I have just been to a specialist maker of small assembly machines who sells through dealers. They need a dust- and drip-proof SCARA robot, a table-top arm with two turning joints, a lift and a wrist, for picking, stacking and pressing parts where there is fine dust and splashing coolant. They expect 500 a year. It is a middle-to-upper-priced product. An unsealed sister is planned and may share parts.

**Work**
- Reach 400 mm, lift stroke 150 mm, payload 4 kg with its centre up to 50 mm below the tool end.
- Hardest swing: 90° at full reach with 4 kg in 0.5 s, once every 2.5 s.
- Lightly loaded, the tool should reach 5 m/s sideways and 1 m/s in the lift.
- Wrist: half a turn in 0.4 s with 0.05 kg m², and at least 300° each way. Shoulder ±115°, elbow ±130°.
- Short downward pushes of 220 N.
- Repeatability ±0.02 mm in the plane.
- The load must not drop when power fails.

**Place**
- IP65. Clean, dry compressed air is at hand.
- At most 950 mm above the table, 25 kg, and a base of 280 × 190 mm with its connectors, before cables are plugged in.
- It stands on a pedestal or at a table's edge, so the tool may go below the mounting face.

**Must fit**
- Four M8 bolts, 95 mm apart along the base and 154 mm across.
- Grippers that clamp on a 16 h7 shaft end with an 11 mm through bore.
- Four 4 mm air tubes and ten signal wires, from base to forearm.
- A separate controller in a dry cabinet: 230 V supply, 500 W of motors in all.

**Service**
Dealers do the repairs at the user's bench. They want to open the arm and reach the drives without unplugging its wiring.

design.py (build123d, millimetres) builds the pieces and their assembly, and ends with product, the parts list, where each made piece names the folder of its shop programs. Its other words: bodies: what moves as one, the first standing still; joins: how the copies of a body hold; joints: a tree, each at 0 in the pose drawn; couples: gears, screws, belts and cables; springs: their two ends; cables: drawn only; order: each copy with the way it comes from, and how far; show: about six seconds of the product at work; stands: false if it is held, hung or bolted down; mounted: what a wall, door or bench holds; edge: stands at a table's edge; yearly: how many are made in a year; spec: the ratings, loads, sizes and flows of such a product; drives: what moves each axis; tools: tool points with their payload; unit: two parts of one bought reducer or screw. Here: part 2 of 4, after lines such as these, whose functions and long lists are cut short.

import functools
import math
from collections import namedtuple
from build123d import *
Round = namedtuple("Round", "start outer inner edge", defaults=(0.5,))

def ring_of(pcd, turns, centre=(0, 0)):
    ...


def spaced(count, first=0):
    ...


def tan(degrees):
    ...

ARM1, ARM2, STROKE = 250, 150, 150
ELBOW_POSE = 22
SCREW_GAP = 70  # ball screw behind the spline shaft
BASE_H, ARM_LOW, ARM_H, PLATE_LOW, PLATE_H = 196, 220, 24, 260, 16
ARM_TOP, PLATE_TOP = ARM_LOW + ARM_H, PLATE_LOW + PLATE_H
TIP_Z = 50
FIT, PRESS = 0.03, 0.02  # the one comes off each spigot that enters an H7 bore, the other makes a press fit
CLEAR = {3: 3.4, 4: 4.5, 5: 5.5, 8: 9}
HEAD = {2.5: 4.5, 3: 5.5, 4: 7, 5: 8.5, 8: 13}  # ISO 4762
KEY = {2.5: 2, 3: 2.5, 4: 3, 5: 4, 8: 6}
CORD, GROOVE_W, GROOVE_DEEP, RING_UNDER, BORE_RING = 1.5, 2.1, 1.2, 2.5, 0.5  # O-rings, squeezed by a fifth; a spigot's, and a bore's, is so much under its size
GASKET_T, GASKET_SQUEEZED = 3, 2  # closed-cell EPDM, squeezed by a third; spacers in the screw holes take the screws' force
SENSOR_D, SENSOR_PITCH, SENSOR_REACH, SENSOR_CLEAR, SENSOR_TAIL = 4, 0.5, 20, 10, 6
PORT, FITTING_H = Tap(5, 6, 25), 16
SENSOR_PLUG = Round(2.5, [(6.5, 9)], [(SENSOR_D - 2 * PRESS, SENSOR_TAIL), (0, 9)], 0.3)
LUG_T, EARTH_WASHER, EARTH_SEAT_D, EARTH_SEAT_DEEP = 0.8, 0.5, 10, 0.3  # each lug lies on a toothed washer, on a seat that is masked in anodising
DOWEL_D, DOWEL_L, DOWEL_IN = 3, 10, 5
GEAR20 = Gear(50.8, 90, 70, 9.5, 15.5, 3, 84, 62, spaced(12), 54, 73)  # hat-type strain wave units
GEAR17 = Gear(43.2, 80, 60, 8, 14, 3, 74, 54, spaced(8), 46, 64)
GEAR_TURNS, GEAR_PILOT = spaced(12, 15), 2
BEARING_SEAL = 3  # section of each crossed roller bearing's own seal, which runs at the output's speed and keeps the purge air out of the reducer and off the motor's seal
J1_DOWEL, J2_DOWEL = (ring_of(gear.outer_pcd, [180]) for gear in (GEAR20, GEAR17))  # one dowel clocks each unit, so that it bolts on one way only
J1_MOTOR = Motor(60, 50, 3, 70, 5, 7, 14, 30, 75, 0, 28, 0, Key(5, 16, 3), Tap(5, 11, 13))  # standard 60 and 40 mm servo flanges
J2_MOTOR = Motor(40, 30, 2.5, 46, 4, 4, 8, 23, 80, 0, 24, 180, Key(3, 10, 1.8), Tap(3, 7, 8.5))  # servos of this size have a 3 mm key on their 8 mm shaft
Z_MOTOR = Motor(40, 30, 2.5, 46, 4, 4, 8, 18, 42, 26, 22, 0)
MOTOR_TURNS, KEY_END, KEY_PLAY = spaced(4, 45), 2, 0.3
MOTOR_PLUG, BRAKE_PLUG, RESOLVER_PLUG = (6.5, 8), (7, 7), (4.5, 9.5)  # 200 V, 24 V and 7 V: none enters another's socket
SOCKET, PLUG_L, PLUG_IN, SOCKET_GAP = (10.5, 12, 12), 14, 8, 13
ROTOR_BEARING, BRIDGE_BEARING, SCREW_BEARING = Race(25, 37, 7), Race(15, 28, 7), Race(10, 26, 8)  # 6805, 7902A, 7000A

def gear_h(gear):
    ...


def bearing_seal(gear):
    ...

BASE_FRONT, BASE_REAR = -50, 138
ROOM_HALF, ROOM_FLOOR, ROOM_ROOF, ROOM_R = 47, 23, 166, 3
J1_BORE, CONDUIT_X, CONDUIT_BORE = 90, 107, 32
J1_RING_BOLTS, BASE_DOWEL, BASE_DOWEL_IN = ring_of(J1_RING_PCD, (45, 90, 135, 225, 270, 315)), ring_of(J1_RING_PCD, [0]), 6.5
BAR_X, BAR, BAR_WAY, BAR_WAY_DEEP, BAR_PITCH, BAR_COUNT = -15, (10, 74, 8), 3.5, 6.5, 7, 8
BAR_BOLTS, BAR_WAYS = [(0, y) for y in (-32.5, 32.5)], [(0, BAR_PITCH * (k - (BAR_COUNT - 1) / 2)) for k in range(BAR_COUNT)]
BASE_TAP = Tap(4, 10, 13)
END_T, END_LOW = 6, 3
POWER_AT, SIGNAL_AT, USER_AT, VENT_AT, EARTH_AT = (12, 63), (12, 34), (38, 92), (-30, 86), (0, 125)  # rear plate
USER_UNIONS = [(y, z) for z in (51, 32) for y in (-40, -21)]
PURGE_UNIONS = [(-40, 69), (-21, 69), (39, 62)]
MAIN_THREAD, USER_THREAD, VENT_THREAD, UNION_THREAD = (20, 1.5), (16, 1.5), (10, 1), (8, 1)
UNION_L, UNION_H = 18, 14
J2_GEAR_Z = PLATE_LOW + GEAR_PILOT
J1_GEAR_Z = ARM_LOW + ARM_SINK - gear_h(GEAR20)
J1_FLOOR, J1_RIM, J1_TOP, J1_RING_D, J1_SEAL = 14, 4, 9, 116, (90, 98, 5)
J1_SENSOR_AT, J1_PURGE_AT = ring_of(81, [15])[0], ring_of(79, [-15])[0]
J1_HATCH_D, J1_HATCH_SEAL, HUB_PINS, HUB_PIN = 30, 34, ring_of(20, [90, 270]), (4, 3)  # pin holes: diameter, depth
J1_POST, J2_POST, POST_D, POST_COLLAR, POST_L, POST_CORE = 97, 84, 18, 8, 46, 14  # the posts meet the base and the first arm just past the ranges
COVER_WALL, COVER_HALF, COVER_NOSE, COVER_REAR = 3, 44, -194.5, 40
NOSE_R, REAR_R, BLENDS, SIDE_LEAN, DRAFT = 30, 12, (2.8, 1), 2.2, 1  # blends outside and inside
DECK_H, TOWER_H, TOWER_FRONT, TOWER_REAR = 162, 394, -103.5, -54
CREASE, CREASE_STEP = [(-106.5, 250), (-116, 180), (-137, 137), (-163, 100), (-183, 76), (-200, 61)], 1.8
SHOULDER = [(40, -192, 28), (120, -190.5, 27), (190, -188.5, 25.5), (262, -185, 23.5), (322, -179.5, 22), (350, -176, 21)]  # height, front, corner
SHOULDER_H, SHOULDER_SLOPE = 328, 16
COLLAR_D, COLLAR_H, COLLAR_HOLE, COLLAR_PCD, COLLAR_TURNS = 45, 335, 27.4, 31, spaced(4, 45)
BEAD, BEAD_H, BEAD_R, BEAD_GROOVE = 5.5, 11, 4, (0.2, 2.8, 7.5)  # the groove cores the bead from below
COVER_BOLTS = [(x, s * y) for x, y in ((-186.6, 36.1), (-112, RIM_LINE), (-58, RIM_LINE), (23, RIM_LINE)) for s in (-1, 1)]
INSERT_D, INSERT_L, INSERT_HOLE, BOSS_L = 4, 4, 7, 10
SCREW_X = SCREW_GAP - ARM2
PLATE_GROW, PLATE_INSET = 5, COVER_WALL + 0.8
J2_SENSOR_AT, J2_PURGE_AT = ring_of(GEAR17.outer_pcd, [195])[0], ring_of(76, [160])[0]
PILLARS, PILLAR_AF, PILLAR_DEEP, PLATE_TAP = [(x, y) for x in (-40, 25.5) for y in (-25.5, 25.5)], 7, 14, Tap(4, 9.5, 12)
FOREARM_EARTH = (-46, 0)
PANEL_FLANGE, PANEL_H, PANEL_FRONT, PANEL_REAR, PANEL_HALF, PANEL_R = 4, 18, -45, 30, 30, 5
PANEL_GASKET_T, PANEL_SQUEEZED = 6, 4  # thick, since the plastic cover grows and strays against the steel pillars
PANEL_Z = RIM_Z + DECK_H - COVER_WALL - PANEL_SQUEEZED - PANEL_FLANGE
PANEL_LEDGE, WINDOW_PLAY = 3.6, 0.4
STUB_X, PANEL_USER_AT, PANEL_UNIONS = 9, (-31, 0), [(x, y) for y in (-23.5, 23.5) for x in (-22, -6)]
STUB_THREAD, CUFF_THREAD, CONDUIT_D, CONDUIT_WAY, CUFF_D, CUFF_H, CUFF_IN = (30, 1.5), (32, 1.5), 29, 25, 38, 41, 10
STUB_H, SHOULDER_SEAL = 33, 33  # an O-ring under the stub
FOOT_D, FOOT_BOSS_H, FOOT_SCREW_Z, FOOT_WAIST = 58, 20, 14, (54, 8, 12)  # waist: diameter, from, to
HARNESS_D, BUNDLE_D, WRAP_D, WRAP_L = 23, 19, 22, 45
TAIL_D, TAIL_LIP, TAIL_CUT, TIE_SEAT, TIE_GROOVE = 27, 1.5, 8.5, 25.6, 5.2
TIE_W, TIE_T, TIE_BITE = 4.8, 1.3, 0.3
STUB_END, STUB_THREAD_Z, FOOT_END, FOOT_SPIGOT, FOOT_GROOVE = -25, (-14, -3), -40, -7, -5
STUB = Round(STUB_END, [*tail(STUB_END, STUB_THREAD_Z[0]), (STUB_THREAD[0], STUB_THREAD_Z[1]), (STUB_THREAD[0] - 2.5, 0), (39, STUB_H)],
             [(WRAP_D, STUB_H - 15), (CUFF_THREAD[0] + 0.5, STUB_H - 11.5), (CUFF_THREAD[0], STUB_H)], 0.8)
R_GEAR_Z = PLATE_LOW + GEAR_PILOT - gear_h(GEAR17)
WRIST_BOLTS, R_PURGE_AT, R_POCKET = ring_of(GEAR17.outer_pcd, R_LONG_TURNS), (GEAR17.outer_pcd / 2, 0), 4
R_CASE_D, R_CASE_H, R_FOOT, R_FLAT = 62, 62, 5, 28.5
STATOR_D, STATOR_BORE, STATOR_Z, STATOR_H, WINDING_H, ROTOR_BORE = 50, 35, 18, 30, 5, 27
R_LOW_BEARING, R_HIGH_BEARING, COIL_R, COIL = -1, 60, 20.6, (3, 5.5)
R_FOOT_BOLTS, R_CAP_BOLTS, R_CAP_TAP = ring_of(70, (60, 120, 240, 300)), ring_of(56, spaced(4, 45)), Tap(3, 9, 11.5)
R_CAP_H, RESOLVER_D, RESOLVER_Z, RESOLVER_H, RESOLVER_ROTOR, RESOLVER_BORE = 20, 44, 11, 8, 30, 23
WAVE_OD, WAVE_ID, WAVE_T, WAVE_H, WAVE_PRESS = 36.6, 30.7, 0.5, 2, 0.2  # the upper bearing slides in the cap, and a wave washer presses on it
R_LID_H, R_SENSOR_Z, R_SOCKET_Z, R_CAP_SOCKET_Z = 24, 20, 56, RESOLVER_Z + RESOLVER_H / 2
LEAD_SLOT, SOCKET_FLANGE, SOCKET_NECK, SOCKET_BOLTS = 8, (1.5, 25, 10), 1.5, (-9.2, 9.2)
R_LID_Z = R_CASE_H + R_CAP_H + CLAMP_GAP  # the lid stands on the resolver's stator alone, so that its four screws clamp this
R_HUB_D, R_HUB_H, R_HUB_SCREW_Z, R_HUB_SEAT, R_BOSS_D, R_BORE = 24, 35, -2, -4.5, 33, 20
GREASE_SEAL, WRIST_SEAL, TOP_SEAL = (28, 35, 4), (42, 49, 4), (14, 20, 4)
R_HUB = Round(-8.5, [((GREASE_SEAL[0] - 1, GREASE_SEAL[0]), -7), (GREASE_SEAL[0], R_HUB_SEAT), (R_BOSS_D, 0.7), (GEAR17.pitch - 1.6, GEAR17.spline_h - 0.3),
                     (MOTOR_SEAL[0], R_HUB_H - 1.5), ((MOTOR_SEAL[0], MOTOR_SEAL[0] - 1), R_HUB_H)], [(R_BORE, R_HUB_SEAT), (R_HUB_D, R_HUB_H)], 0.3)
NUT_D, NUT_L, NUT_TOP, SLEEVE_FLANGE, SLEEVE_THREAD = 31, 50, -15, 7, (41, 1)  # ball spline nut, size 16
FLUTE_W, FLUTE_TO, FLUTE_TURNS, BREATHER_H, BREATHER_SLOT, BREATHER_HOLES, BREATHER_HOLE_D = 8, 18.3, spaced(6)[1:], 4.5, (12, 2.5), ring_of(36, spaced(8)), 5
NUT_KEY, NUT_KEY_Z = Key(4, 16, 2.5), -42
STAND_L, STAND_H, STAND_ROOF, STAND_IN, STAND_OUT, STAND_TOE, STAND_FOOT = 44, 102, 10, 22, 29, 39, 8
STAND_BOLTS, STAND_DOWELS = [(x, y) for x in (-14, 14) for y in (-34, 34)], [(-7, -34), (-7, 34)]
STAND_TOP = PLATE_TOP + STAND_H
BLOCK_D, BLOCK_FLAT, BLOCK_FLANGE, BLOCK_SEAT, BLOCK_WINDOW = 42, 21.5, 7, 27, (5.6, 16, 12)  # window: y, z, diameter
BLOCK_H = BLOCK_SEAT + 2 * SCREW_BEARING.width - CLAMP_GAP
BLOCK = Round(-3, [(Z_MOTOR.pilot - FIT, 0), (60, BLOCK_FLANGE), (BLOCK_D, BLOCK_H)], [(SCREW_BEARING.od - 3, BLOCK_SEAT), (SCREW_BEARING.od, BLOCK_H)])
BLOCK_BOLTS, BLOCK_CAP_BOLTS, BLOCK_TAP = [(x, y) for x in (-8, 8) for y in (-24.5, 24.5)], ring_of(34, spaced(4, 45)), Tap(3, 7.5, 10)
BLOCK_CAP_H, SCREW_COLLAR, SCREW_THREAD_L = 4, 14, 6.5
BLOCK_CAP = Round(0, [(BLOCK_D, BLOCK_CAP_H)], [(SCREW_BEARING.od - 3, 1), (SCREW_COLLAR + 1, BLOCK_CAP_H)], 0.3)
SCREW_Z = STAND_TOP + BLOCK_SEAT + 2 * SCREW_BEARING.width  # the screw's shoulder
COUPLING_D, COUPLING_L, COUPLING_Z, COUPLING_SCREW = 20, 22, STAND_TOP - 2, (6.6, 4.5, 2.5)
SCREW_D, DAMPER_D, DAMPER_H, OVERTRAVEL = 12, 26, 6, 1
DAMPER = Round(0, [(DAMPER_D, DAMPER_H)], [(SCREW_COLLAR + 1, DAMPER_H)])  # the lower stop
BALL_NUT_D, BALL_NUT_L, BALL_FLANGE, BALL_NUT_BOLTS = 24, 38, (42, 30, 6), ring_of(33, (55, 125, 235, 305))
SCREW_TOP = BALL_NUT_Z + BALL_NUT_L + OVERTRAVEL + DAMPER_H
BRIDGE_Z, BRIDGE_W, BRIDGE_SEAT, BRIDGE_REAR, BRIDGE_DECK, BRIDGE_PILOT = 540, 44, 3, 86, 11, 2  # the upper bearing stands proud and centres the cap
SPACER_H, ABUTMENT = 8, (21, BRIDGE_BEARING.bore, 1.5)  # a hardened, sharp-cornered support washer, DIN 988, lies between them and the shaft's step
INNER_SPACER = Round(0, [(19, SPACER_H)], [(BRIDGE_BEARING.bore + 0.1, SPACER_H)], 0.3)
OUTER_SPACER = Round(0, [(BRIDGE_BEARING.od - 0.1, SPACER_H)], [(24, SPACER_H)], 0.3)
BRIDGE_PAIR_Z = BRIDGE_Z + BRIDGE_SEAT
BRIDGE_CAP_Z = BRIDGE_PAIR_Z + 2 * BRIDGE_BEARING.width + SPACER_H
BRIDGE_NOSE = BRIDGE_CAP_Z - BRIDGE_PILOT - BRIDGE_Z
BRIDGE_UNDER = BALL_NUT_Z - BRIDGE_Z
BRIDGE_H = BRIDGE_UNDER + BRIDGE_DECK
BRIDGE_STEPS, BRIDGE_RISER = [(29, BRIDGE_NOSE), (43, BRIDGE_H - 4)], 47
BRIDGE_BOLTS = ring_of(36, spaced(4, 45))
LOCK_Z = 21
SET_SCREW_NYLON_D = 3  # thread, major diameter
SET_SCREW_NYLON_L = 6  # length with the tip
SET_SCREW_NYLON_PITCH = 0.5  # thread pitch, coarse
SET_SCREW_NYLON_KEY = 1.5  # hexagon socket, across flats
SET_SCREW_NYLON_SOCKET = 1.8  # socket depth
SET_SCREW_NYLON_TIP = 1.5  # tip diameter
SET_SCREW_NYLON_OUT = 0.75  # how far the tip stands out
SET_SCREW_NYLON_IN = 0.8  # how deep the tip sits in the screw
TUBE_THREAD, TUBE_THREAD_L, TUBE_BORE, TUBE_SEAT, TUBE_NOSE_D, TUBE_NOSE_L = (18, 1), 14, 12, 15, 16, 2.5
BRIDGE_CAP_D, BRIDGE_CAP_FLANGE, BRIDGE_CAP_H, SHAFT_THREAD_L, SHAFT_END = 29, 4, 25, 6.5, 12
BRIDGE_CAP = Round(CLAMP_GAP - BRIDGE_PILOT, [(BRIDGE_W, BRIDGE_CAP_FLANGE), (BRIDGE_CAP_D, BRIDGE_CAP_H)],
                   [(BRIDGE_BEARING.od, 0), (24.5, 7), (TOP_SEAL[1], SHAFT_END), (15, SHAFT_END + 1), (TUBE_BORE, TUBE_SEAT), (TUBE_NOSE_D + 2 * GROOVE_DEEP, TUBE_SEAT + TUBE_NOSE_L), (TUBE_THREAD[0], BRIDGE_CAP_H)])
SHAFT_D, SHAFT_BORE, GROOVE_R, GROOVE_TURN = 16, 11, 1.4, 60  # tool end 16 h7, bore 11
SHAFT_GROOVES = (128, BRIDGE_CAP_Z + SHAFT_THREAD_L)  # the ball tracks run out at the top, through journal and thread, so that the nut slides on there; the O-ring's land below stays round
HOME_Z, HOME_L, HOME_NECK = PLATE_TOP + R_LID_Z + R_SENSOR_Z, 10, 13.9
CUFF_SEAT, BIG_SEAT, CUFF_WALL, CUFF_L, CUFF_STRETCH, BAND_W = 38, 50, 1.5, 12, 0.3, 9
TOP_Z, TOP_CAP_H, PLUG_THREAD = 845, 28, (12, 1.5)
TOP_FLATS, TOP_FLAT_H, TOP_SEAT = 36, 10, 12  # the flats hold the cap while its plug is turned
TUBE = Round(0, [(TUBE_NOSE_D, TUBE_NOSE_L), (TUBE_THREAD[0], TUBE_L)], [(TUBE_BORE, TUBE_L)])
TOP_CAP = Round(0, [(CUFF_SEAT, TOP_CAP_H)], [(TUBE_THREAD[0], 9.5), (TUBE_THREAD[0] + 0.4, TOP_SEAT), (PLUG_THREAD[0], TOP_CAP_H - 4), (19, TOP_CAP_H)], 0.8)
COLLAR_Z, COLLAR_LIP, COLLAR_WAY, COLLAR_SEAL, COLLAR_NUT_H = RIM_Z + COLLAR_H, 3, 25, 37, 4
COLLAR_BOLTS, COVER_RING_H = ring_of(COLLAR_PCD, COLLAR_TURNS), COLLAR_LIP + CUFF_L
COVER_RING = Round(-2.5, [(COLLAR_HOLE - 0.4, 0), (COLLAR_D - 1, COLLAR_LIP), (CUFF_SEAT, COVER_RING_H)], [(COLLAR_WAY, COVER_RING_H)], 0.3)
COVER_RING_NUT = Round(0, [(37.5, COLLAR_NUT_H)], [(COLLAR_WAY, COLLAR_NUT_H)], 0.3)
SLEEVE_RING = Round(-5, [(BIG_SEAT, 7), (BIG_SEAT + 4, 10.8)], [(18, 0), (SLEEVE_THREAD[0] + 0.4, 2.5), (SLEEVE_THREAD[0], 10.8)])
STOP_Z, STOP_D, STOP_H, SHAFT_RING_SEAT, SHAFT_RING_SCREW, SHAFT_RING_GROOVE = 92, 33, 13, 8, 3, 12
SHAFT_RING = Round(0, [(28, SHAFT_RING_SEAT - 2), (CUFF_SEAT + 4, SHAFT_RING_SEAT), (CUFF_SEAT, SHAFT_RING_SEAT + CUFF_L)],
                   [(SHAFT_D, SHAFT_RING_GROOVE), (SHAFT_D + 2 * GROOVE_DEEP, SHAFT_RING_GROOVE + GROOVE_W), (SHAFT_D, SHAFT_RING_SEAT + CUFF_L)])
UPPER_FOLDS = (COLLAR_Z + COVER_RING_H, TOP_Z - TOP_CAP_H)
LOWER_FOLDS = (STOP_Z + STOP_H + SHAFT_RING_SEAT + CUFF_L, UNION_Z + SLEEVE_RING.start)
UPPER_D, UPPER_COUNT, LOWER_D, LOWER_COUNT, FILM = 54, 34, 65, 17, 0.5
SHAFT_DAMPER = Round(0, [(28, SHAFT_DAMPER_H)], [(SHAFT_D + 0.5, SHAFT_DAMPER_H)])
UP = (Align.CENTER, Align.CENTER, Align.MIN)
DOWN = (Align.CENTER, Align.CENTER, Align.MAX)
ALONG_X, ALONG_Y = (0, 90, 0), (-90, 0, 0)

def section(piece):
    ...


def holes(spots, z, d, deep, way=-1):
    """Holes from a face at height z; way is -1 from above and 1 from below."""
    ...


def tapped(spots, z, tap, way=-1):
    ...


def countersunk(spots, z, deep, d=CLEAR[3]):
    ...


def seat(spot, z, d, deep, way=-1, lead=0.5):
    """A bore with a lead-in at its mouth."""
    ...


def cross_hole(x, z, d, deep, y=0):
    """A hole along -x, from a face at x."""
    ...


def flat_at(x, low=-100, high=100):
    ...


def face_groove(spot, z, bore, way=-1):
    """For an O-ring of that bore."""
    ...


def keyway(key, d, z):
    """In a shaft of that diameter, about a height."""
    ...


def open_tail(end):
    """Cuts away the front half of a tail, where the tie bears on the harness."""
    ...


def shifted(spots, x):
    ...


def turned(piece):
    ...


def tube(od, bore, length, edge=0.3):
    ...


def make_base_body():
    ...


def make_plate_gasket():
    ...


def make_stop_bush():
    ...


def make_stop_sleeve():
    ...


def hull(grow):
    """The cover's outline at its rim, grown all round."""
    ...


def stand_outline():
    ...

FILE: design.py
def make_z_motor_stand():
    with BuildPart() as stand:
        extrude(stand_outline(), STAND_L / 2, both=True)
        seat((0, 0), STAND_H, Z_MOTOR.pilot, STAND_ROOF)
        holes(ring_of(Z_MOTOR.pcd, MOTOR_TURNS), STAND_H, Z_MOTOR.screw, STAND_ROOF)
        tapped(BLOCK_BOLTS, STAND_H, BASE_TAP)
        holes(STAND_BOLTS, 0, CLEAR[4], STAND_FOOT, 1)
        holes(STAND_DOWELS, 0, DOWEL_D, STAND_FOOT, 1)
    return stand.part


def make_z_bearing_block():
    with BuildPart() as block:
        revolve(section(BLOCK), Axis.Z)
        with Locations((BLOCK_FLAT + 10, 0), (-BLOCK_FLAT - 10, 0)):
            Box(20, 80, 2 * BLOCK_H, mode=Mode.SUBTRACT)
        holes(BLOCK_BOLTS, BLOCK_FLANGE, CLEAR[4], BLOCK_FLANGE)
        tapped(BLOCK_CAP_BOLTS, BLOCK_H, BLOCK_TAP)
        cross_hole(BLOCK_FLAT, *BLOCK_WINDOW[1:], BLOCK_FLAT, BLOCK_WINDOW[0])  # for the coupling's key
    return block.part


def make_z_bearing_cap():
    with BuildPart() as cap:
        revolve(section(BLOCK_CAP), Axis.Z)
        countersunk(BLOCK_CAP_BOLTS, BLOCK_CAP_H, BLOCK_CAP_H)
    return cap.part


def make_z_damper():
    return turned(DAMPER)


def make_shaft_damper():
    return turned(SHAFT_DAMPER)


def make_inner_spacer():
    return turned(INNER_SPACER)


def make_outer_spacer():
    return turned(OUTER_SPACER)


def bridge_outline():
    with BuildSketch() as plan:
        with Locations((BRIDGE_REAR / 2, 0)):
            Rectangle(BRIDGE_REAR, BRIDGE_W)
        fillet(plan.vertices().group_by(Axis.X)[-1], 6)
        Circle(BRIDGE_W / 2)
    return plan.sketch


def make_bridge():
    with BuildPart() as bridge:
        extrude(bridge_outline(), BRIDGE_H)
        for x, z in BRIDGE_STEPS:
            with Locations((x, 0, z)):
                Box(BRIDGE_REAR, BRIDGE_W + 2, BRIDGE_H, align=(Align.MAX, Align.CENTER, Align.MIN), mode=Mode.SUBTRACT)
        flat_at(BRIDGE_RISER, 0, BRIDGE_UNDER)
        seat((0, 0), BRIDGE_NOSE, BRIDGE_BEARING.od, BRIDGE_NOSE - BRIDGE_SEAT)
        holes([(0, 0)], 0, BRIDGE_BEARING.od - 4, BRIDGE_SEAT, 1)
        tapped(BRIDGE_BOLTS, BRIDGE_NOSE, R_CAP_TAP)
        seat((SCREW_GAP, 0), BRIDGE_UNDER, BALL_NUT_D, BRIDGE_DECK, 1)
        holes(shifted(BALL_NUT_BOLTS, SCREW_GAP), BRIDGE_H, CLEAR[4], BRIDGE_DECK)
    return bridge.part


def make_bridge_cap():
    with BuildPart() as cap:
        revolve(section(BRIDGE_CAP), Axis.Z)
        holes(BRIDGE_BOLTS, BRIDGE_CAP_FLANGE, CLEAR[3], BRIDGE_CAP_FLANGE - BRIDGE_CAP.start)
        cross_hole(BRIDGE_CAP_D / 2, LOCK_Z, 3, BRIDGE_CAP_D / 2)
    return cap.part


def make_shaft_extension():
    return turned(TUBE)


def make_top_cap():
    with BuildPart() as cap:
        revolve(section(TOP_CAP), Axis.Z)
        with Locations((0, 0, TOP_CAP_H)):
            with PolarLocations(TOP_FLATS / 2, 2):
                Box(CUFF_SEAT, CUFF_SEAT, TOP_FLAT_H, align=(Align.MIN, Align.CENTER, Align.MAX), mode=Mode.SUBTRACT)
    return cap.part


def make_cover_ring():
    with BuildPart() as ring:
        revolve(section(COVER_RING), Axis.Z)
        face_groove((0, 0), 0, COLLAR_SEAL, 1)
        holes(COLLAR_BOLTS, COVER_RING_H, CLEAR[3], COVER_RING_H)
    return ring.part


def make_cover_ring_nut():
    with BuildPart() as nut:
        revolve(section(COVER_RING_NUT), Axis.Z)
        holes(COLLAR_BOLTS, COLLAR_NUT_H, 3, COLLAR_NUT_H)
    return nut.part


def make_sleeve_ring():
    with BuildPart() as ring:
        revolve(section(SLEEVE_RING), Axis.Z)
        holes(BREATHER_HOLES, 0, BREATHER_HOLE_D, -SLEEVE_RING.start)  # they take the pin spanner too
    return ring.part


def make_shaft_ring():
    with BuildPart() as ring:
        revolve(section(SHAFT_RING), Axis.Z)
        cross_hole(SHAFT_RING.outer[0][0] / 2, SHAFT_RING_SCREW, 3, 10)
    return ring.part


@functools.cache
def cover_form(inset):
    """The cover as one solid; set in by the wall, the room inside it."""
    half = lambda h: COVER_HALF - inset - h * tan(SIDE_LEAN)
    deck, top, lean = DECK_H - inset, TOWER_H - inset, math.radians(SIDE_LEAN)
    crown = half(top) * math.cos(lean) / (1 - math.sin(lean))
    spring = top - crown * (1 - math.sin(lean))
    nose, rear, back, blend = COVER_NOSE + inset, COVER_REAR - inset, TOWER_REAR - inset, BLENDS[bool(inset)]
    with BuildPart() as shoulder:
        for h, front, r in SHOULDER:
            with BuildSketch(Plane.XY.offset(h)) as row:
                with Locations((front + inset, 0)):
                    Rectangle(TOWER_FRONT + 12 - front - inset, 2 * (half(h) - CREASE_STEP), align=(Align.MIN, Align.CENTER))
                fillet(row.vertices().group_by(Axis.X)[0], r - inset)
        loft()
        split(bisect_by=Plane((-ARM2, 0, SHOULDER_H - inset), z_dir=(-tan(SHOULDER_SLOPE), 0, 1)), keep=Keep.BOTTOM)
        fillet(shoulder.faces().sort_by(Axis.Z)[-1].edges().sort_by(Axis.X)[:-1], blend)
        with BuildSketch(Plane.XY.offset(COLLAR_H - 25)):
            with Locations((-ARM2, 0)):
                Circle(COLLAR_D / 2 - inset)
        extrude(amount=25 - inset, taper=DRAFT)
    with BuildPart() as form:
        with BuildSketch(Plane.YZ):
            with BuildLine():
                Polyline((-half(spring), spring), (-half(0), 0), (half(0), 0), (half(spring), spring))
                ThreePointArc((half(spring), spring), (0, top), (-half(spring), spring))
            make_face()
        extrude(amount=-nose, both=True)
        with BuildSketch(Plane.XZ):
            Polygon((nose, 0), (rear, 0), (rear - deck * tan(DRAFT), deck), (back, deck), (back - (top + 1 - deck) * tan(DRAFT), top + 1),
                    (-ARM2, top + 1), (-ARM2, deck), (nose + deck * tan(DRAFT), deck), align=None)
        extrude(amount=COVER_HALF + 1, both=True, mode=Mode.INTERSECT)
        for end, r in ((-1, NOSE_R), (1, REAR_R)):
            fillet([e for e in form.edges().filter_by(GeomType.LINE) if e.bounding_box().min.Z < 1 < e.center().Z and e.center().X * end > 0], r - inset)
        fillet([e for e in form.edges() if e.center().Z > deck - 0.1 and e.center().X > back - 10 and not (abs(e.center().X - back) < 0.1 and e.center().Z < deck + 0.1)], blend)
        crease = [(x + inset * (1 - k / 12), h - inset * k / 7) for k, (x, h) in enumerate(CREASE)]
        with BuildSketch(Plane.XZ):
            with BuildLine():
                face = Line((TOWER_FRONT + inset, top + 2), crease[0])
                Spline(*crease, tangents=[face % 1, (-1, -0.8)])
                Polyline(crease[-1], (crease[-1][0], top + 2), face @ 0)
            make_face()
        extrude(amount=COVER_HALF + 1, both=True, mode=Mode.SUBTRACT)
        add(shoulder.part)
        if not inset:
            with BuildPart() as bead:
                extrude(hull(BEAD), BEAD_H, taper=DRAFT)
                fillet(bead.edges().group_by(Axis.Z)[-1], BEAD_R)
    return form.part


def panel_outline(grow=0):
    with BuildSketch() as plan:
        with Locations(((PANEL_FRONT + PANEL_REAR) / 2, 0)):
            RectangleRounded(PANEL_REAR - PANEL_FRONT + 2 * grow, 2 * (PANEL_HALF + grow), PANEL_R + grow)
    return plan.sketch


@functools.cache
def cover_room():
    """All that the mould's core forms: the room, the panel's window, the collar's hole, the bead's groove and the holes of the inserts."""
    inner, outer, deep = BEAD_GROOVE
    with BuildPart() as slot:
        extrude(hull(outer), deep, taper=DRAFT)
        extrude(hull(inner), deep, taper=-DRAFT, mode=Mode.SUBTRACT)
        fillet(slot.edges().group_by(Axis.Z)[-1], BLENDS[1])
        holes(COVER_BOLTS, 0, BOSS_L, deep, 1)
    with BuildPart() as room:
        add(cover_form(COVER_WALL))
        with BuildSketch(Plane.XY.offset(DECK_H - COVER_WALL)):
            add(panel_outline(WINDOW_PLAY))
        extrude(amount=COVER_WALL)
        with BuildSketch(Plane((-ARM2, 0, COLLAR_H))):
            Circle(COLLAR_HOLE / 2)
            for turn in COLLAR_TURNS[:2]:
                SlotCenterToCenter(COLLAR_PCD, CLEAR[3], rotation=turn)  # notches for the ring's screws
        extrude(amount=-COVER_WALL)
        add(slot.part)
        with Locations(*COVER_BOLTS):
            Cylinder(INSERT_D / 2, INSERT_HOLE, align=UP)
    return room.part


def make_cover():
    with BuildPart() as cover:
        add(cover_form(0))
        add(cover_room(), mode=Mode.SUBTRACT)
    return cover.part


def make_cover_gasket():
    with BuildPart() as gasket:
        with BuildSketch():
            add(hull(BEAD + 0.5))
            add(hull(0.2 - PLATE_INSET), mode=Mode.SUBTRACT)
            with Locations(*COVER_BOLTS):
                Circle(CLEAR[3] / 2, mode=Mode.SUBTRACT)
        extrude(amount=GASKET_T)
    return gasket.part


def make_user_panel():
    with BuildPart() as panel:
        extrude(panel_outline(PANEL_LEDGE), PANEL_FLANGE)
        extrude(panel_outline(), PANEL_H)
        chamfer(panel.edges().group_by(Axis.Z)[-1], 0.8)
        holes(PILLARS, PANEL_H, CLEAR[4], PANEL_H)
        holes([(STUB_X, 0)], PANEL_H, STUB_THREAD[0], PANEL_H)
        face_groove((STUB_X, 0), PANEL_H, SHOULDER_SEAL)
        holes([PANEL_USER_AT], PANEL_H, USER_THREAD[0], PANEL_H)
        holes(PANEL_UNIONS, PANEL_H, UNION_THREAD[0], PANEL_H)
    return panel.part


def make_panel_gasket():
    with BuildPart() as gasket:
        with BuildSketch():
            add(panel_outline(PANEL_LEDGE))
            add(panel_outline(), mode=Mode.SUBTRACT)
        extrude(amount=PANEL_GASKET_T)
    return gasket.part


def make_conduit_stub():
    with BuildPart() as stub:
        revolve(section(STUB), Axis.Z)
        open_tail(STUB_END)
    return stub.part


# ================================================================ bought: strain wave units; z = 0 is the circular spline's face
def make_circular_spline(gear):
    with BuildPart() as ring:
        revolve(section(Round(0, [(gear.spline_d - FIT, gear.spline_h)], [(gear.pitch + 0.6, gear.spline_h)], 0.3)), Axis.Z)
        holes(ring_of(gear.inner_pcd, gear.inner_turns), 0, 3, gear.spline_h, 1)
        face_groove((0, 0), 0, gear.spline_seal, 1)
    return ring.part


def roller_track(gear, play):
    r, z, half = gear.spline_d / 2 + 0.2, gear.spline_h + gear.ring_h / 2, 3.2 + play
    return [(r - half, z), (r, z - half), (r + half, z), (r, z + half)]


def make_roller_inner_ring(gear):
    top = gear.spline_h + gear.ring_h - 1
    with BuildPart() as ring:
        revolve(section(Round(gear.spline_h, [(gear.spline_d, top)], [(gear.pitch + 3, top)], 0.3)), Axis.Z)
        revolve(section(roller_track(gear, 0)), Axis.Z)  # the row of crossed rollers
        holes(ring_of(gear.inner_pcd, gear.inner_turns), gear.spline_h, 3, 3, 1)
    return ring.part

def dowel_slot(gear):
    """Through the flexspline's flange and into the outer ring; it is long across the bolt circle, so that the pilot alone centres the unit."""
    with BuildSketch(Plane.XY.offset(gear_h(gear))) as slot:
        with Locations((-gear.outer_pcd / 2, 0)):
            SlotCenterToCenter(0.4, DOWEL_D + FIT)
    extrude(slot.sketch, DOWEL_IN - DOWEL_L - 1, mode=Mode.SUBTRACT)


def make_roller_outer_ring(gear, wrist=False):
    top = gear.spline_h + gear.ring_h
    with BuildPart() as ring:
        revolve(section(Round(gear.spline_h, [(gear.od, top)], [(gear.spline_d + 0.8, top)], 0.3)), Axis.Z)
        revolve(section(roller_track(gear, 0.05)), Axis.Z, mode=Mode.SUBTRACT)
        holes(ring_of(gear.outer_pcd, GEAR_TURNS), top, 3, gear.ring_h)
        dowel_slot(gear)
        holes([(0, 0)], gear.spline_h, *bearing_seal(gear)[1:], 1)
        if wrist:
            holes(WRIST_BOLTS + [R_PURGE_AT], top, CLEAR[3], gear.ring_h)
    return ring.part


def make_flexspline(gear, wrist=False):
    r, rim, low, top = gear.pitch / 2, gear.spline_d / 2 - 0.5, gear_h(gear) - gear.hat, gear_h(gear)
    with BuildPart() as hat:
        revolve(section([(r - 0.6, 0.5), (r, 0.5), (r, low), (gear.od / 2, low), (gear.od / 2, top - 0.5), (gear.od / 2 - 0.5, top), (rim, top), (rim, low + 0.6), (r - 0.6, low + 0.6)]), Axis.Z)
        holes(ring_of(gear.outer_pcd, GEAR_TURNS) + [R_PURGE_AT] * wrist, top, CLEAR[3], gear.hat)
        face_groove((0, 0), top, gear.hat_seal)
        dowel_slot(gear)
    return hat.part


def make_wave_generator(hub, motor, pinned=False):
    key, web = motor.key, hub.inner[0][1]
    with BuildPart() as cam:
        revolve(section(hub), Axis.Z)
        with Locations((0, 0, hub.start)):
            Box(motor.shaft / 2 - key.deep + key.w + KEY_PLAY, key.w, web - hub.start, align=(Align.MIN, Align.CENTER, Align.MIN), mode=Mode.SUBTRACT)  # keyway
        if pinned:
            holes(HUB_PINS, hub.outer[-1][1], *HUB_PIN)
    return cam.part


def make_r_wave_generator():
    with BuildPart() as cam:
        revolve(section(R_HUB), Axis.Z)
        cross_hole(20, R_HUB_SCREW_Z, 3, 20)
    return cam.part


# ================================================================ bought: servo motors; z = 0 is the flange's face, the shaft points up
def motor_sockets(motor):
    """The middle of each socket: power, (brake,) resolver. They stand side by side on one face, or fanned round the motor."""
    heights = [8 - motor.stator] + [-motor.stator - motor.brake / 2] * bool(motor.brake) + [-motor.stator - motor.brake - motor.resolver / 2]
    gap = 0 if motor.fan else SOCKET_GAP
    return [Rot(0, 0, k * motor.fan) * Pos((motor.frame + SOCKET[0]) / 2, gap * (k - (len(heights) - 1) / 2), z) for k, z in enumerate(heights)]


def socket_box(place, mouth, plug):
    with Locations(place):
        Box(*SOCKET)
    with Locations(place * Pos(0, 0, mouth * (SOCKET[2] - PLUG_IN) / 2)):
        Box(plug[0] - 2 * PRESS, plug[1] - 2 * PRESS, PLUG_IN, mode=Mode.SUBTRACT)
        with Locations((plug[0] / 2, 0)):
            Box(1.6, 2, PLUG_IN, mode=Mode.SUBTRACT)  # keyway


def motor_section(motor, top, length, socket, mouth, plug, lid=0):
    with BuildPart() as case:
        with BuildSketch(Plane.XY.offset(top)):
            RectangleRounded(motor.frame, motor.frame, motor.frame / 10)
            with PolarLocations(motor.pcd / 2 + 4, 4, 45):
                SlotCenterToCenter(8, HEAD[motor.screw] + 1, mode=Mode.SUBTRACT)  # ways for the screws
        extrude(amount=-length)
        socket_box(socket, mouth, plug)
        holes([(0, 0)], top, motor.shaft + 0.1, length - lid)
    return case.part


def make_motor_stator(motor, mouth):
    with BuildPart() as stator:
        add(motor_section(motor, 0, motor.stator, motor_sockets(motor)[0], mouth, MOTOR_PLUG))
        with BuildSketch():
            RectangleRounded(motor.frame, motor.frame, motor.frame / 12)
        extrude(amount=-motor.ear)
        Cylinder(motor.pilot / 2, motor.spigot, align=UP)
        holes(ring_of(motor.pcd, MOTOR_TURNS), 0, CLEAR[motor.screw], motor.ear)
        holes([(0, 0)], motor.spigot, motor.shaft + 0.1, motor.stator)
        holes([(0, 0)], -12, 0.5 * motor.frame + 1, motor.stator - 20)
    return stator.part


def make_motor_brake(motor, mouth):
    return motor_section(motor, -motor.stator, motor.brake, motor_sockets(motor)[1], mouth, BRAKE_PLUG)


def make_motor_resolver(motor, mouth):
    return motor_section(motor, -motor.stator - motor.brake, motor.resolver, motor_sockets(motor)[-1], mouth, RESOLVER_PLUG, lid=3)


def key_height(motor):
    return motor.reach - KEY_END - motor.key.length / 2


def make_motor_rotor(motor):
    end = 4 - motor.stator - motor.brake - motor.resolver
    with BuildPart() as rotor:
        revolve(section(Round(end, [(motor.shaft, 8.2 - motor.stator), (0.5 * motor.frame, -12.2), (motor.shaft, motor.reach)], [])), Axis.Z)
        if motor.key:
            keyway(motor.key, motor.shaft, key_height(motor))
            tapped([(0, 0)], motor.reach, motor.end)
    return rotor.part


def make_plug(size):
    with BuildPart() as plug:
        Box(*size, PLUG_L, align=UP)
        with Locations((size[0] / 2, 0)):
            Box(1.6, 2, PLUG_IN, align=UP)  # key
    return plug.part


def make_socket(plug, mouth):
    with BuildPart() as socket:
        Box(*SOCKET_FLANGE, align=(Align.MIN, Align.CENTER, Align.CENTER))
        socket_box(Pos(SOCKET_FLANGE[0] + SOCKET[0] / 2, 0, 0) * Rot(-90 * mouth, 0, 0), 1, plug)
        with Locations(Location((0, 0, 0), ALONG_X)):
            Cylinder(LEAD_SLOT / 2 - 0.1, SOCKET_NECK, align=DOWN)
        for y in SOCKET_BOLTS:
            cross_hole(SOCKET_FLANGE[0], 0, CLEAR[3], SOCKET_FLANGE[0], y)
    return socket.part


def make_r_stator():
    with BuildPart() as stator:
        Cylinder(STATOR_D / 2, STATOR_H, align=UP)
        Hole(STATOR_BORE / 2)
        with PolarLocations(STATOR_BORE / 2, 12):
            Box(4, 1.2, STATOR_H, align=UP, mode=Mode.SUBTRACT)  # slot mouths
        with PolarLocations(COIL_R, 12):
            Box(*COIL, STATOR_H, align=UP, mode=Mode.SUBTRACT)
    return stator.part


def make_r_windings():
    with BuildPart() as coils:
        for z in (-WINDING_H, STATOR_H):
            revolve(section(Round(z, [(STATOR_D - 4, z + WINDING_H)], [(STATOR_BORE + 2, z + WINDING_H)], 0.4)), Axis.Z)  # end turns
        with PolarLocations(COIL_R, 12):
            Box(*COIL, STATOR_H, align=UP)
    return coils.part


def make_r_rotor():
    with BuildPart() as rotor:
        Cylinder(STATOR_BORE / 2 - 0.6, STATOR_H + 4, align=UP)
        Hole(ROTOR_BORE / 2)
        with PolarLocations(STATOR_BORE / 2 - 0.6, 10):
            Box(4, 0.5, STATOR_H + 4, align=UP, mode=Mode.SUBTRACT)  # between the magnets
    return rotor.part


def make_resolver_stator():
    return tube(RESOLVER_D, RESOLVER_ROTOR + 0.6, RESOLVER_H)


def make_resolver_rotor():
    return tube(RESOLVER_ROTOR, RESOLVER_BORE, RESOLVER_H)


# ================================================================ bought: screw, spline, bearings and seals
def make_ball_screw():
    journal = -2 * SCREW_BEARING.width - SCREW_THREAD_L
    return turned(Round(COUPLING_Z + COUPLING_L - 10 - SCREW_Z, [(Z_MOTOR.shaft, journal), (SCREW_BEARING.bore, 0), (SCREW_COLLAR, BLOCK_CAP_H), (SCREW_D, SCREW_TOP - SCREW_Z)], [], 0.3))


def make_ball_nut():
    with BuildPart() as nut:
        revolve(section(Round(-BALL_FLANGE[2], [(BALL_FLANGE[0], 0), (BALL_NUT_D, BALL_NUT_L)], [(SCREW_D + 0.1, BALL_NUT_L)])), Axis.Z)
        Box(BALL_FLANGE[1], 60, 100, mode=Mode.INTERSECT)
        holes(BALL_NUT_BOLTS, 0, 4, BALL_FLANGE[2])
    return nut.part


def make_coupling():
    y, z, seat_x = COUPLING_SCREW
    with BuildPart() as coupling:
        revolve(section(Round(0, [(COUPLING_D, 9), (COUPLING_D - 4, 13), (COUPLING_D, COUPLING_L)], [(Z_MOTOR.shaft, COUPLING_L)], 0.3)), Axis.Z)
        for h in (z, COUPLING_L - z):
            with Locations((0, 0, h)):
                Box(1, COUPLING_D, 2 * z, align=(Align.CENTER, Align.MIN, Align.CENTER), mode=Mode.SUBTRACT)  # slit
            cross_hole(10, h, 2.5, 20, y)
            cross_hole(10, h, 2.9, 10, y)
            cross_hole(10, h, 4.8, 10 - seat_x, y)
    return coupling.part


def make_spline_shaft():
    step, top = BRIDGE_PAIR_Z - ABUTMENT[2] - TIP_Z, BRIDGE_CAP_Z - TIP_Z
    with BuildPart() as shaft:
        revolve(section(Round(0, [(SHAFT_D, step), (BRIDGE_BEARING.bore, top + SHAFT_THREAD_L), (TOP_SEAL[0], top + SHAFT_END)], [(SHAFT_BORE, top + SHAFT_END)], 0)), Axis.Z)
        chamfer(shaft.edges().group_by(Axis.Z)[0] + shaft.edges().group_by(Axis.Z)[-1], 0.5)  # the step for the support washer is ground sharp
        with Locations((0, 0, SHAFT_GROOVES[0] - TIP_Z)):
            with PolarLocations(SHAFT_D / 2 + 0.4, 3, GROOVE_TURN):
                Cylinder(GROOVE_R, SHAFT_GROOVES[1] - SHAFT_GROOVES[0], align=UP, mode=Mode.SUBTRACT)  # ball tracks
        flat_at(SHAFT_D / 2 - 1, 8, 18)  # for the tool's set screw
        with BuildSketch(Plane.XZ.rotated((0, 0, GROOVE_TURN))):
            with Locations((HOME_NECK / 2, HOME_Z - TIP_Z)):
                Rectangle(SHAFT_D - HOME_NECK, HOME_L, align=(Align.MIN, Align.CENTER))
        revolve(axis=Axis.Z, revolution_arc=360 - 2 * GROOVE_TURN, mode=Mode.SUBTRACT)  # R's homing mark
    return shaft.part


def make_spline_nut():
    with BuildPart() as nut:
        revolve(section(Round(-NUT_L, [(NUT_D, 0)], [(SHAFT_D + 0.1, 0)])), Axis.Z)
        with Locations((0, 0, -NUT_L / 2)):
            with PolarLocations(SHAFT_D / 2 + 0.4, 3, GROOVE_TURN):
                Cylinder(GROOVE_R - 0.03, NUT_L - 10)  # rows of balls
        keyway(NUT_KEY, NUT_D, NUT_KEY_Z - NUT_TOP)
    return nut.part


def make_key(size):
    with BuildPart() as key:
        with BuildSketch():
            SlotOverall(size.length, size.w)
        extrude(amount=size.w)
        chamfer(key.faces().sort_by(Axis.Z)[0].edges() + key.faces().sort_by(Axis.Z)[-1].edges(), 0.2)
    return key.part


def ball_row(race, play, mode):
    with Locations((0, 0, race.width / 2)):
        Torus((race.od + race.bore) / 4, 0.14 * (race.od - race.bore) + play, mode=mode)


def make_inner_ring(race):
    with BuildPart() as ring:
        Cylinder((race.bore + 0.32 * (race.od - race.bore)) / 2, race.width, align=UP)
        Hole(race.bore / 2)
        ball_row(race, 0.04, Mode.SUBTRACT)  # raceway
    return ring.part


def make_outer_ring(race):
    shield, land = race.bore + 0.32 * (race.od - race.bore) + 0.1, race.od - 0.32 * (race.od - race.bore)
    with BuildPart() as ring:
        revolve(section(Round(0, [(race.od, race.width)], [(land, 0.3), (shield, race.width - 0.3), (land, race.width)], 0)), Axis.Z)
        ball_row(race, 0, Mode.ADD)
    return ring.part


def make_bearing_nut(thread, od, nose, height):
    with BuildPart() as nut:
        revolve(section(Round(0, [(nose, 1), (od, height)], [(thread, height)], 0.3)), Axis.Z)
        with Locations((0, 0, 1)):
            with PolarLocations(od / 2, 4):
                Box(2.4, 3, height, align=UP, mode=Mode.SUBTRACT)  # spanner slots
    return nut.part


def make_lip_seal(shaft, od, width):
    """Its back lies on z = 0. The lip points up, toward what it holds back; air from behind lifts it and flows out."""
    r, h = shaft / 2, (od - shaft) / 2
    shape = [(0.25, 0), (0.92, 0), (1, 0.1), (1, 1), (0.72, 1), (0.72, 0.3), (0.42, 0.3), (0.42, 0.92), (0.2, 0.92), (0, 0.7), (0.2, 0.3)]
    with BuildPart() as seal:
        revolve(section([(r + a * h, b * width) for a, b in shape]), Axis.Z)
    return seal.part


def make_wave_washer():
    wave = (WAVE_H - WAVE_T) / 2 + WAVE_PRESS
    rims = [Edge.make_spline([(x, y, wave * (1 + math.cos(math.radians(3 * a)))) for a, (x, y) in zip(spaced(36), ring_of(d, spaced(36)))], periodic=True) for d in (WAVE_ID, WAVE_OD)]
    with BuildPart() as washer:
        extrude(Face.make_surface_from_curves(*rims), WAVE_T, dir=(0, 0, 1))
    return washer.part


def make_o_ring(bore):
    with BuildPart() as ring:
        Torus((bore + CORD) / 2, CORD / 2)
    return ring.part


def make_folds(length, count, od, bore, low_seat, high_seat):
    """Bellows of welded film, between its two cuffs."""
    step = (length - FILM) / count / 2
    lean = FILM / step / 2
    root = (bore + lean * od) / (1 + lean) / 2
    crest = [(od / 2 if k % 2 else root, k * step) for k in range(2 * count + 1)]
    crest[0], crest[-1] = (low_seat / 2 + 0.3, 0), (high_seat / 2 + 0.3, length - FILM)
    outer = [(r, z + FILM / 2) for r, z in crest[1:-1]]
    inner = [(r - lean * (od / 2 - root), z) for r, z in outer]
    foot, head = crest[0][0], crest[-1][0]
    with BuildPart() as folds:
        revolve(section([(foot, 0), (foot + CUFF_WALL, 0), *outer, (head + CUFF_WALL, length), (head, length), *inner[::-1]]), Axis.Z)
    return folds.part


def make_bellows_cuff(seat_d):
    return tube(seat_d + 2 * CUFF_WALL, seat_d - CUFF_STRETCH, CUFF_L, 0)


def make_band_clamp(seat_d):
    r = seat_d / 2 + CUFF_WALL - 0.2  # it sinks into the cuff
    with BuildPart() as clamp:
        Cylinder(r + 0.7, BAND_W)
        with Locations(Location((-r - 3.4, 0, 0), ALONG_Y)):
            Cylinder(3.4, 14)  # worm housing
            with BuildSketch(Plane.XZ.offset(7)):
                with Locations((-r - 3.9, 0)):
                    RegularPolygon(3, 6)
        extrude(amount=4)
        Hole(r)
    return clamp.part


def make_stop_collar():
    with BuildPart() as collar:
        revolve(section(Round(0, [(STOP_D, STOP_H)], [(SHAFT_D, STOP_H)])), Axis.Z)
        Box(1.5, STOP_D, STOP_H, align=(Align.CENTER, Align.MAX, Align.MIN), mode=Mode.SUBTRACT)  # slit
        cross_hole(20, STOP_H / 2, 4, 40, -12)
        cross_hole(20, STOP_H / 2, CLEAR[4], 20, -12)
        cross_hole(20, STOP_H / 2, 7.2, 16, -12)
    return collar.part


# ================================================================ bought: fittings and connectors; z = 0 is the face that seats
def hexagon(across, low, high):
    with BuildSketch(Plane.XY.offset(low)) as nut:
        RegularPolygon(across / 2, 6, major_radius=False)
    extrude(nut.sketch, high - low)


def make_main_connector():
    with BuildPart() as shell:
        revolve(section(Round(-10, [(MAIN_THREAD[0], 0), (24, 6), (27, 19), ((27, 17), 26)], [])), Axis.Z)
        with Locations((0, 0, 8)):
            with PolarLocations(13.8, 16):
                Cylinder(1, 9, align=UP, mode=Mode.SUBTRACT)  # grip of the sealing cap
    return shell.part


def make_user_connector():
    with BuildPart() as shell:
        revolve(section(Round(-UNION_L, [(USER_THREAD[0], 0), (20, 4), (17, 7), (21, 21)], [], 0.8)), Axis.Z)
        with Locations((0, 0, 9)):
            with PolarLocations(10.8, 12):
                Cylinder(1, 12, align=UP, mode=Mode.SUBTRACT)  # grip of the sealing cap
    return shell.part


def make_union():
    with BuildPart() as union:
        revolve(section(Round(-UNION_L, [(UNION_THREAD[0], 0), (9.6, UNION_H - 3)], [])), Axis.Z)
        hexagon(10, 0, 4)
        Hole(2.1)
        holes([(0, 0)], UNION_H - 3, 6, 5)
        holes([(0, 0)], UNION_H - 6, 7, 2)
    return union.part


def make_release_ring():
    return turned(Round(UNION_H - 8, [(7, UNION_H - 6), (6, UNION_H - 3), (8.4, UNION_H)], [(4.2, UNION_H)], 0.3))


def make_fitting():
    with BuildPart() as fitting:
        revolve(section(Round(-4, [(5, 0), (7.6, FITTING_H)], [], 0.4)), Axis.Z)
        hexagon(8, 0, 4)
        Hole(1.25)
        holes([(0, 0)], FITTING_H, 4.2, FITTING_H - 3)
    return fitting.part


def make_vent_valve():
    return turned(Round(-END_T, [(VENT_THREAD[0], 0), (14, 5), (11, 16), (14, 21), (9, 25), (3, 41), (9, 44)], [(4, 12), (0, 44)], 0.4))


def make_vent_port():
    with BuildPart() as port:
        Cylinder(7.5, 11)
        with Locations(Location((0, 0, 0), ALONG_Y)):
            Cylinder(5, 22, align=UP)
            with Locations((0, 0, 22)):
                Cylinder(2.1, 13, align=DOWN, mode=Mode.SUBTRACT)
        Hole(5.5)
    return port.part


def make_conduit_cuff():
    with BuildPart() as cuff:
        revolve(section(Round(-CUFF_IN, [(CUFF_THREAD[0], 0), (CUFF_D - 2, 22), (CUFF_D, CUFF_H)], [(HARNESS_D, 0), (CONDUIT_WAY, 14), (CONDUIT_D + 0.4, CUFF_H)], 0.8)), Axis.Z)
        with Locations((0, 0, 31)):
            with PolarLocations(CUFF_D / 2, 4, 20):
                Box(2, 8, 6, mode=Mode.SUBTRACT)  # windows of the locking ring
    return cuff.part


def make_sensor():
    with BuildPart() as sensor:
        revolve(section(Round(-SENSOR_REACH, [(SENSOR_D, SENSOR_TAIL)], [], 0.3)), Axis.Z)
        hexagon(7, 0, 2.2)
    return sensor.part


def make_sensor_plug():
    return turned(SENSOR_PLUG)


def make_earth_lug():
    with BuildPart() as lug:
        Cylinder(4, LUG_T, align=UP)
        Box(8, 4, LUG_T, align=(Align.MIN, Align.CENTER, Align.MIN))
        with Locations((7, 0, 0)):
            Cylinder(2, 10, align=UP)
        Hole(2.15)
    return lug.part


def make_earth_bar():
    with BuildPart() as bar:
        Box(*BAR, align=UP)
        holes(BAR_BOLTS, BAR[2], CLEAR[4], BAR[2])
        holes(BAR_WAYS, BAR[2], BAR_WAY, BAR_WAY_DEEP)
        with Locations(*[Location((-BAR[0] / 2, y, BAR[2] / 2), (0, -90, 0)) for _, y in BAR_WAYS]):
            Cylinder(1.5, 2, align=UP)
            with Locations((0, 0, 2)):
                Cylinder(HEAD[3] / 2, 2, align=UP)  # clamping screws
            with Locations((0, 0, 3)):
                Box(HEAD[3], 0.8, 1, align=UP, mode=Mode.SUBTRACT)
    return bar.part


def tie_loop(grow):
    """Round the tail at the rear, and straight from its edges onto the harness's sleeve at the front."""
    rear, front = TIE_SEAT / 2 + grow, WRAP_D / 2 - TIE_BITE + grow
    turn = 90 + math.degrees(math.acos(front / rear))
    left, right = ring_of(2 * front, (turn, -turn))
    with BuildSketch() as loop:
        with BuildLine():
            ThreePointArc((0, -rear), (rear, 0), (0, rear))
            Line((0, rear), left)
            ThreePointArc(left, (-front, 0), right)
            Line(right, (0, -rear))
        make_face()
    return loop.sketch


def make_harness_tie():
    with BuildPart() as tie:
        extrude(tie_loop(TIE_T), TIE_W / 2, both=True)
        with Locations((TIE_SEAT / 2, 0, 0)):
            Box(6, 7, TIE_W, align=(Align.MIN, Align.CENTER, Align.CENTER))  # ratchet head
        extrude(tie_loop(0), TIE_W, both=True, mode=Mode.SUBTRACT)
    return tie.part


def make_harness_sleeve():
    return tube(WRAP_D, BUNDLE_D, WRAP_L, 0)


def make_toothed_washer():
    with BuildPart() as washer:
        Cylinder(4, EARTH_WASHER, align=UP)
        with PolarLocations(4, 9):
            Box(2, 1, EARTH_WASHER, align=UP, mode=Mode.SUBTRACT)
        Hole(2.15)
    return washer.part


def make_pillar():
    with BuildPart() as pillar:
        hexagon(PILLAR_AF, 0, PANEL_Z - PLATE_TOP)
        Cylinder(2, 8, align=DOWN)
        holes([(0, 0)], PANEL_Z - PLATE_TOP, 4, PILLAR_DEEP)
    return pillar.part


# ================================================================ bought: screws
def keyed(shape, across, top, deep):
    with BuildPart() as screw:
        revolve(section(shape), Axis.Z)
        with BuildSketch(Plane.XY.offset(top)):
            RegularPolygon(across / 2, 6, major_radius=False)
        extrude(amount=-deep, mode=Mode.SUBTRACT)
    return screw.part


def shank(d, length):
    return [(0, -length), (0.38 * d, -length), (d / 2, 0.12 * d - length)]


@functools.cache
def make_cap_screw(d, length):
    return keyed([*shank(d, length), (d / 2, 0), (HEAD[d] / 2, 0), (HEAD[d] / 2, 0.9 * d), (HEAD[d] / 2 - 0.1 * d, d), (0, d)], KEY[d], d, 0.55 * d)


@functools.cache
def make_button_screw(d, length):
    return keyed([*shank(d, length), (d / 2, 0), (0.95 * d, 0), (0.95 * d, 0.08 * d), (0.86 * d, 0.22 * d), (0.65 * d, 0.42 * d), (0.39 * d, 0.55 * d), (0, 0.55 * d)], KEY[d] - 0.5, 0.55 * d, 0.33 * d)


@functools.cache
def make_sunk_screw(length):
    return keyed([*shank(3, length), (1.5, -1.86), (3.36, 0), (0, 0)], 2, 0, 1.3)


def make_set_screw(d, length):
    return keyed([*shank(d, length), (d / 2, 0), (0, 0)], d / 2, 0, 0.45 * d)


def make_set_screw_nylon_screw():
    up = (Align.CENTER, Align.CENTER, Align.MIN)
    with BuildPart() as screw:
        with Locations((0, 0, SET_SCREW_NYLON_OUT)):
            Cylinder(SET_SCREW_NYLON_D / 2, SET_SCREW_NYLON_L - SET_SCREW_NYLON_OUT, align=up)
        chamfer(screw.edges().filter_by(GeomType.CIRCLE), 0.6 * SET_SCREW_NYLON_PITCH)
        with Locations((0, 0, SET_SCREW_NYLON_OUT)):
            Cylinder(SET_SCREW_NYLON_TIP / 2, SET_SCREW_NYLON_IN, align=up, mode=Mode.SUBTRACT)
        with BuildSketch(Plane.XY.offset(SET_SCREW_NYLON_L)):
            RegularPolygon(SET_SCREW_NYLON_KEY / 2, 6, major_radius=False)
        extrude(amount=-SET_SCREW_NYLON_SOCKET, mode=Mode.SUBTRACT)
    return screw.part


def make_set_screw_nylon_tip():
    with BuildPart() as tip:
        Cylinder(SET_SCREW_NYLON_TIP / 2, SET_SCREW_NYLON_OUT + SET_SCREW_NYLON_IN, align=(Align.CENTER, Align.CENTER, Align.MIN))
        chamfer(tip.edges().sort_by(Axis.Z)[0], 0.08 * SET_SCREW_NYLON_TIP)
    return tip.part


def make_dowel():
    return turned(Round(0, [(DOWEL_D, DOWEL_L)], [], 0.3))


def make_insert():
    return turned(Round(-INSERT_L, [(INSERT_D, 0)], [(3, 0)], 0))


@functools.cache
def make_washer(od, bore, thick):
    return tube(od, bore, thick, 0)


def make_earth_nut():
    with BuildPart() as nut:
        hexagon(7, 0, 3.2)
        Hole(2)
    return nut.part


def make_top_plug():
    return keyed(Round(-10, [(PLUG_THREAD[0], 0), (17, 3)], []), 6, 3, 7)


# ================================================================ frames
FLIP = Rot(180, 0, 0)
ELBOW = Pos(-ARM1, 0, 0)
FOREARM = ELBOW * Rot(0, 0, ELBOW_POSE)
QUILL, SCREW = FOREARM * Pos(-ARM2, 0, 0), FOREARM * Pos(SCREW_X, 0, 0)
FRONT = Location(Plane((BASE_FRONT - GASKET_SQUEEZED, 0, 0), x_dir=(0, -1, 0), z_dir=(-1, 0, 0)))
REAR = Location(Plane((BASE_REAR + GASKET_SQUEEZED, 0, 0), x_dir=(0, 1, 0), z_dir=(1, 0, 0)))
J1_GEAR, J2_GEAR, J2_OUTPUT, R_GEAR = Pos(0, 0, J1_GEAR_Z), FOREARM * Pos(0, 0, J2_GEAR_Z) * FLIP, ELBOW * Pos(0, 0, J2_GEAR_Z) * FLIP, QUILL * Pos(0, 0, R_GEAR_Z)
J1_FACE = Pos(0, 0, J1_GEAR_Z - J1_FLOOR)
J2_FACE = FOREARM * Pos(0, 0, PLATE_TOP) * Rot(0, 180, 0)
Z_FACE = SCREW * Pos(0, 0, STAND_TOP - STAND_ROOF)
R_CASE_AT, R_CAP_AT, R_LID_AT = (QUILL * Pos(0, 0, PLATE_TOP + z) for z in (0, R_CASE_H, R_LID_Z))
R_SOCKETS, R_MOUTHS = [R_CASE_AT * Pos(R_FLAT, 0, R_SOCKET_Z), R_CAP_AT * Pos(R_FLAT, 0, R_CAP_SOCKET_Z)], (1, -1)  # the mouths look to +y and -y
BRIDGE_CAP_AT = QUILL * Pos(0, 0, BRIDGE_CAP_Z) * Rot(0, 0, 180)
LOCK = BRIDGE_CAP_AT * Pos(TUBE_THREAD[0] / 2, 0, LOCK_Z) * Rot(*ALONG_X)
PANEL = FOREARM * Pos(0, 0, PANEL_Z + PANEL_H)
POSTS = [Pos(-J1_POST, 0, ARM_LOW), FOREARM * Pos(-J2_POST, 0, PLATE_LOW)]
SEATED = Pos(0, 0, SOCKET[2] / 2 - PLUG_IN)
PLUGS = [*[J1_FACE * s * FLIP * SEATED for s in motor_sockets(J1_MOTOR)], *[J2_FACE * s * FLIP * SEATED for s in motor_sockets(J2_MOTOR)],
         *[Z_FACE * s * SEATED for s in motor_sockets(Z_MOTOR)], *[s * Pos(SOCKET_FLANGE[0] + SOCKET[0] / 2, 0, 0) * Rot(-90 * mouth, 0, 0) * SEATED for s, mouth in zip(R_SOCKETS, R_MOUTHS)]]
PLUG_NAMES = ["Motor plug-1", "Resolver plug-1", "Motor plug-2", "Resolver plug-2", "Motor plug-3", "Brake plug-1", "Resolver plug-3", "Motor plug-4", "Resolver plug-4"]
SENSORS = [J1_FACE * Pos(*J1_SENSOR_AT) * FLIP, FOREARM * Pos(*J2_SENSOR_AT, PLATE_TOP), R_LID_AT * Pos(R_FLAT, 0, R_SENSOR_Z) * Rot(*ALONG_X)]
FITTINGS = [J1_FACE * Pos(*J1_PURGE_AT) * FLIP, FOREARM * Pos(*J2_PURGE_AT, PLATE_TOP), QUILL * Pos(*R_PURGE_AT, PLATE_TOP)]
UNIONS = {colour: [REAR * Pos(*s, END_T) for s in rear] + [PANEL * Pos(*s) for s in head]
          for colour, rear, head in (("Red", USER_UNIONS[:2], PANEL_UNIONS[:2]), ("Blue", USER_UNIONS[2:], PANEL_UNIONS[2:]), ("Black", PURGE_UNIONS, []))}
EARTH_SEATS = [REAR * Pos(*EARTH_AT, EARTH_SEAT_DEEP) * FLIP * Rot(0, 0, 90), FOREARM * Pos(*FOREARM_EARTH, PLATE_TOP - EARTH_SEAT_DEEP) * Rot(0, 0, 90), *[Pos(BAR_X + x, y, ROOM_FLOOR) for x, y in BAR_BOLTS]]
LUGS, BAR_AT = [place * Pos(0, 0, EARTH_WASHER) for place in EARTH_SEATS[:2]], Pos(BAR_X, 0, ROOM_FLOOR + EARTH_WASHER)
CLOCKS = [Pos(*BASE_DOWEL[0], BASE_H - BASE_DOWEL_IN), *[gear_at * Pos(*spot[0], gear_h(gear) + DOWEL_IN - DOWEL_L) for gear_at, spot, gear in ((J1_GEAR, J1_DOWEL, GEAR20), (J2_OUTPUT, J2_DOWEL, GEAR17), (R_GEAR, J2_DOWEL, GEAR17))]]
CUFFS = [QUILL * Pos(0, 0, z) for z in (UPPER_FOLDS[0] - CUFF_L, UPPER_FOLDS[1], LOWER_FOLDS[0] - CUFF_L, LOWER_FOLDS[1])]
CONDUIT_ENDS = [Pos(CONDUIT_X, 0, BASE_H + FOOT_BOSS_H), PANEL * Pos(STUB_X, 0, STUB_H)]
TAILS = [Pos(CONDUIT_X, 0, BASE_H + FOOT_END), PANEL * Pos(STUB_X, 0, STUB_END)]
IN_GROOVE = GROOVE_DEEP - CORD / 2


def copies(frame, spots, z, piece, turn=Rot()):
    return [frame * Pos(x, y, z) * turn * piece for x, y in spots]


def plugs(name, size):
    plug = make_plug(size)
    return [place * plug for place, copy in zip(PLUGS, PLUG_NAMES) if copy.startswith(name)]


def in_bearing(gear_at, gear):
    """A crossed roller bearing's seal, with its lip toward the purge air."""
    return gear_at * Pos(0, 0, gear.spline_h + BEARING_SEAL) * FLIP * make_lip_seal(*bearing_seal(gear))


def motor_key(face, motor):
    return face * Pos(motor.shaft / 2 - motor.key.deep, 0, key_height(motor)) * Rot(*ALONG_X) * make_key(motor.key)


if __name__ == "__main__":
    cap, button, sunk, o_ring = make_cap_screw, make_button_screw, make_sunk_screw, functools.cache(make_o_ring)
    gasket, dowel, bush, sleeve, spline17, inner17 = make_plate_gasket(), make_dowel(), make_stop_bush(), make_stop_sleeve(), make_circular_spline(GEAR17), make_roller_inner_ring(GEAR17)
    sensor, fitting, union, lug, cuff = make_sensor(), make_fitting(), make_union(), make_earth_lug(), make_conduit_cuff()
    release, bellows_cuff, band = make_release_ring(), make_bellows_cuff(CUFF_SEAT), make_band_clamp(CUFF_SEAT)
    outward, bolt17, bolt20 = Rot(*ALONG_X), ring_of(GEAR17.inner_pcd, GEAR17.inner_turns), ring_of(GEAR20.inner_pcd, GEAR20.inner_turns)
    assembly = Compound(children=[
        Location() * make_base_body(),  # Base body-1
        *[end * Pos(0, 0, -GASKET_SQUEEZED) * gasket for end in (FRONT, REAR)],  # Plate gasket
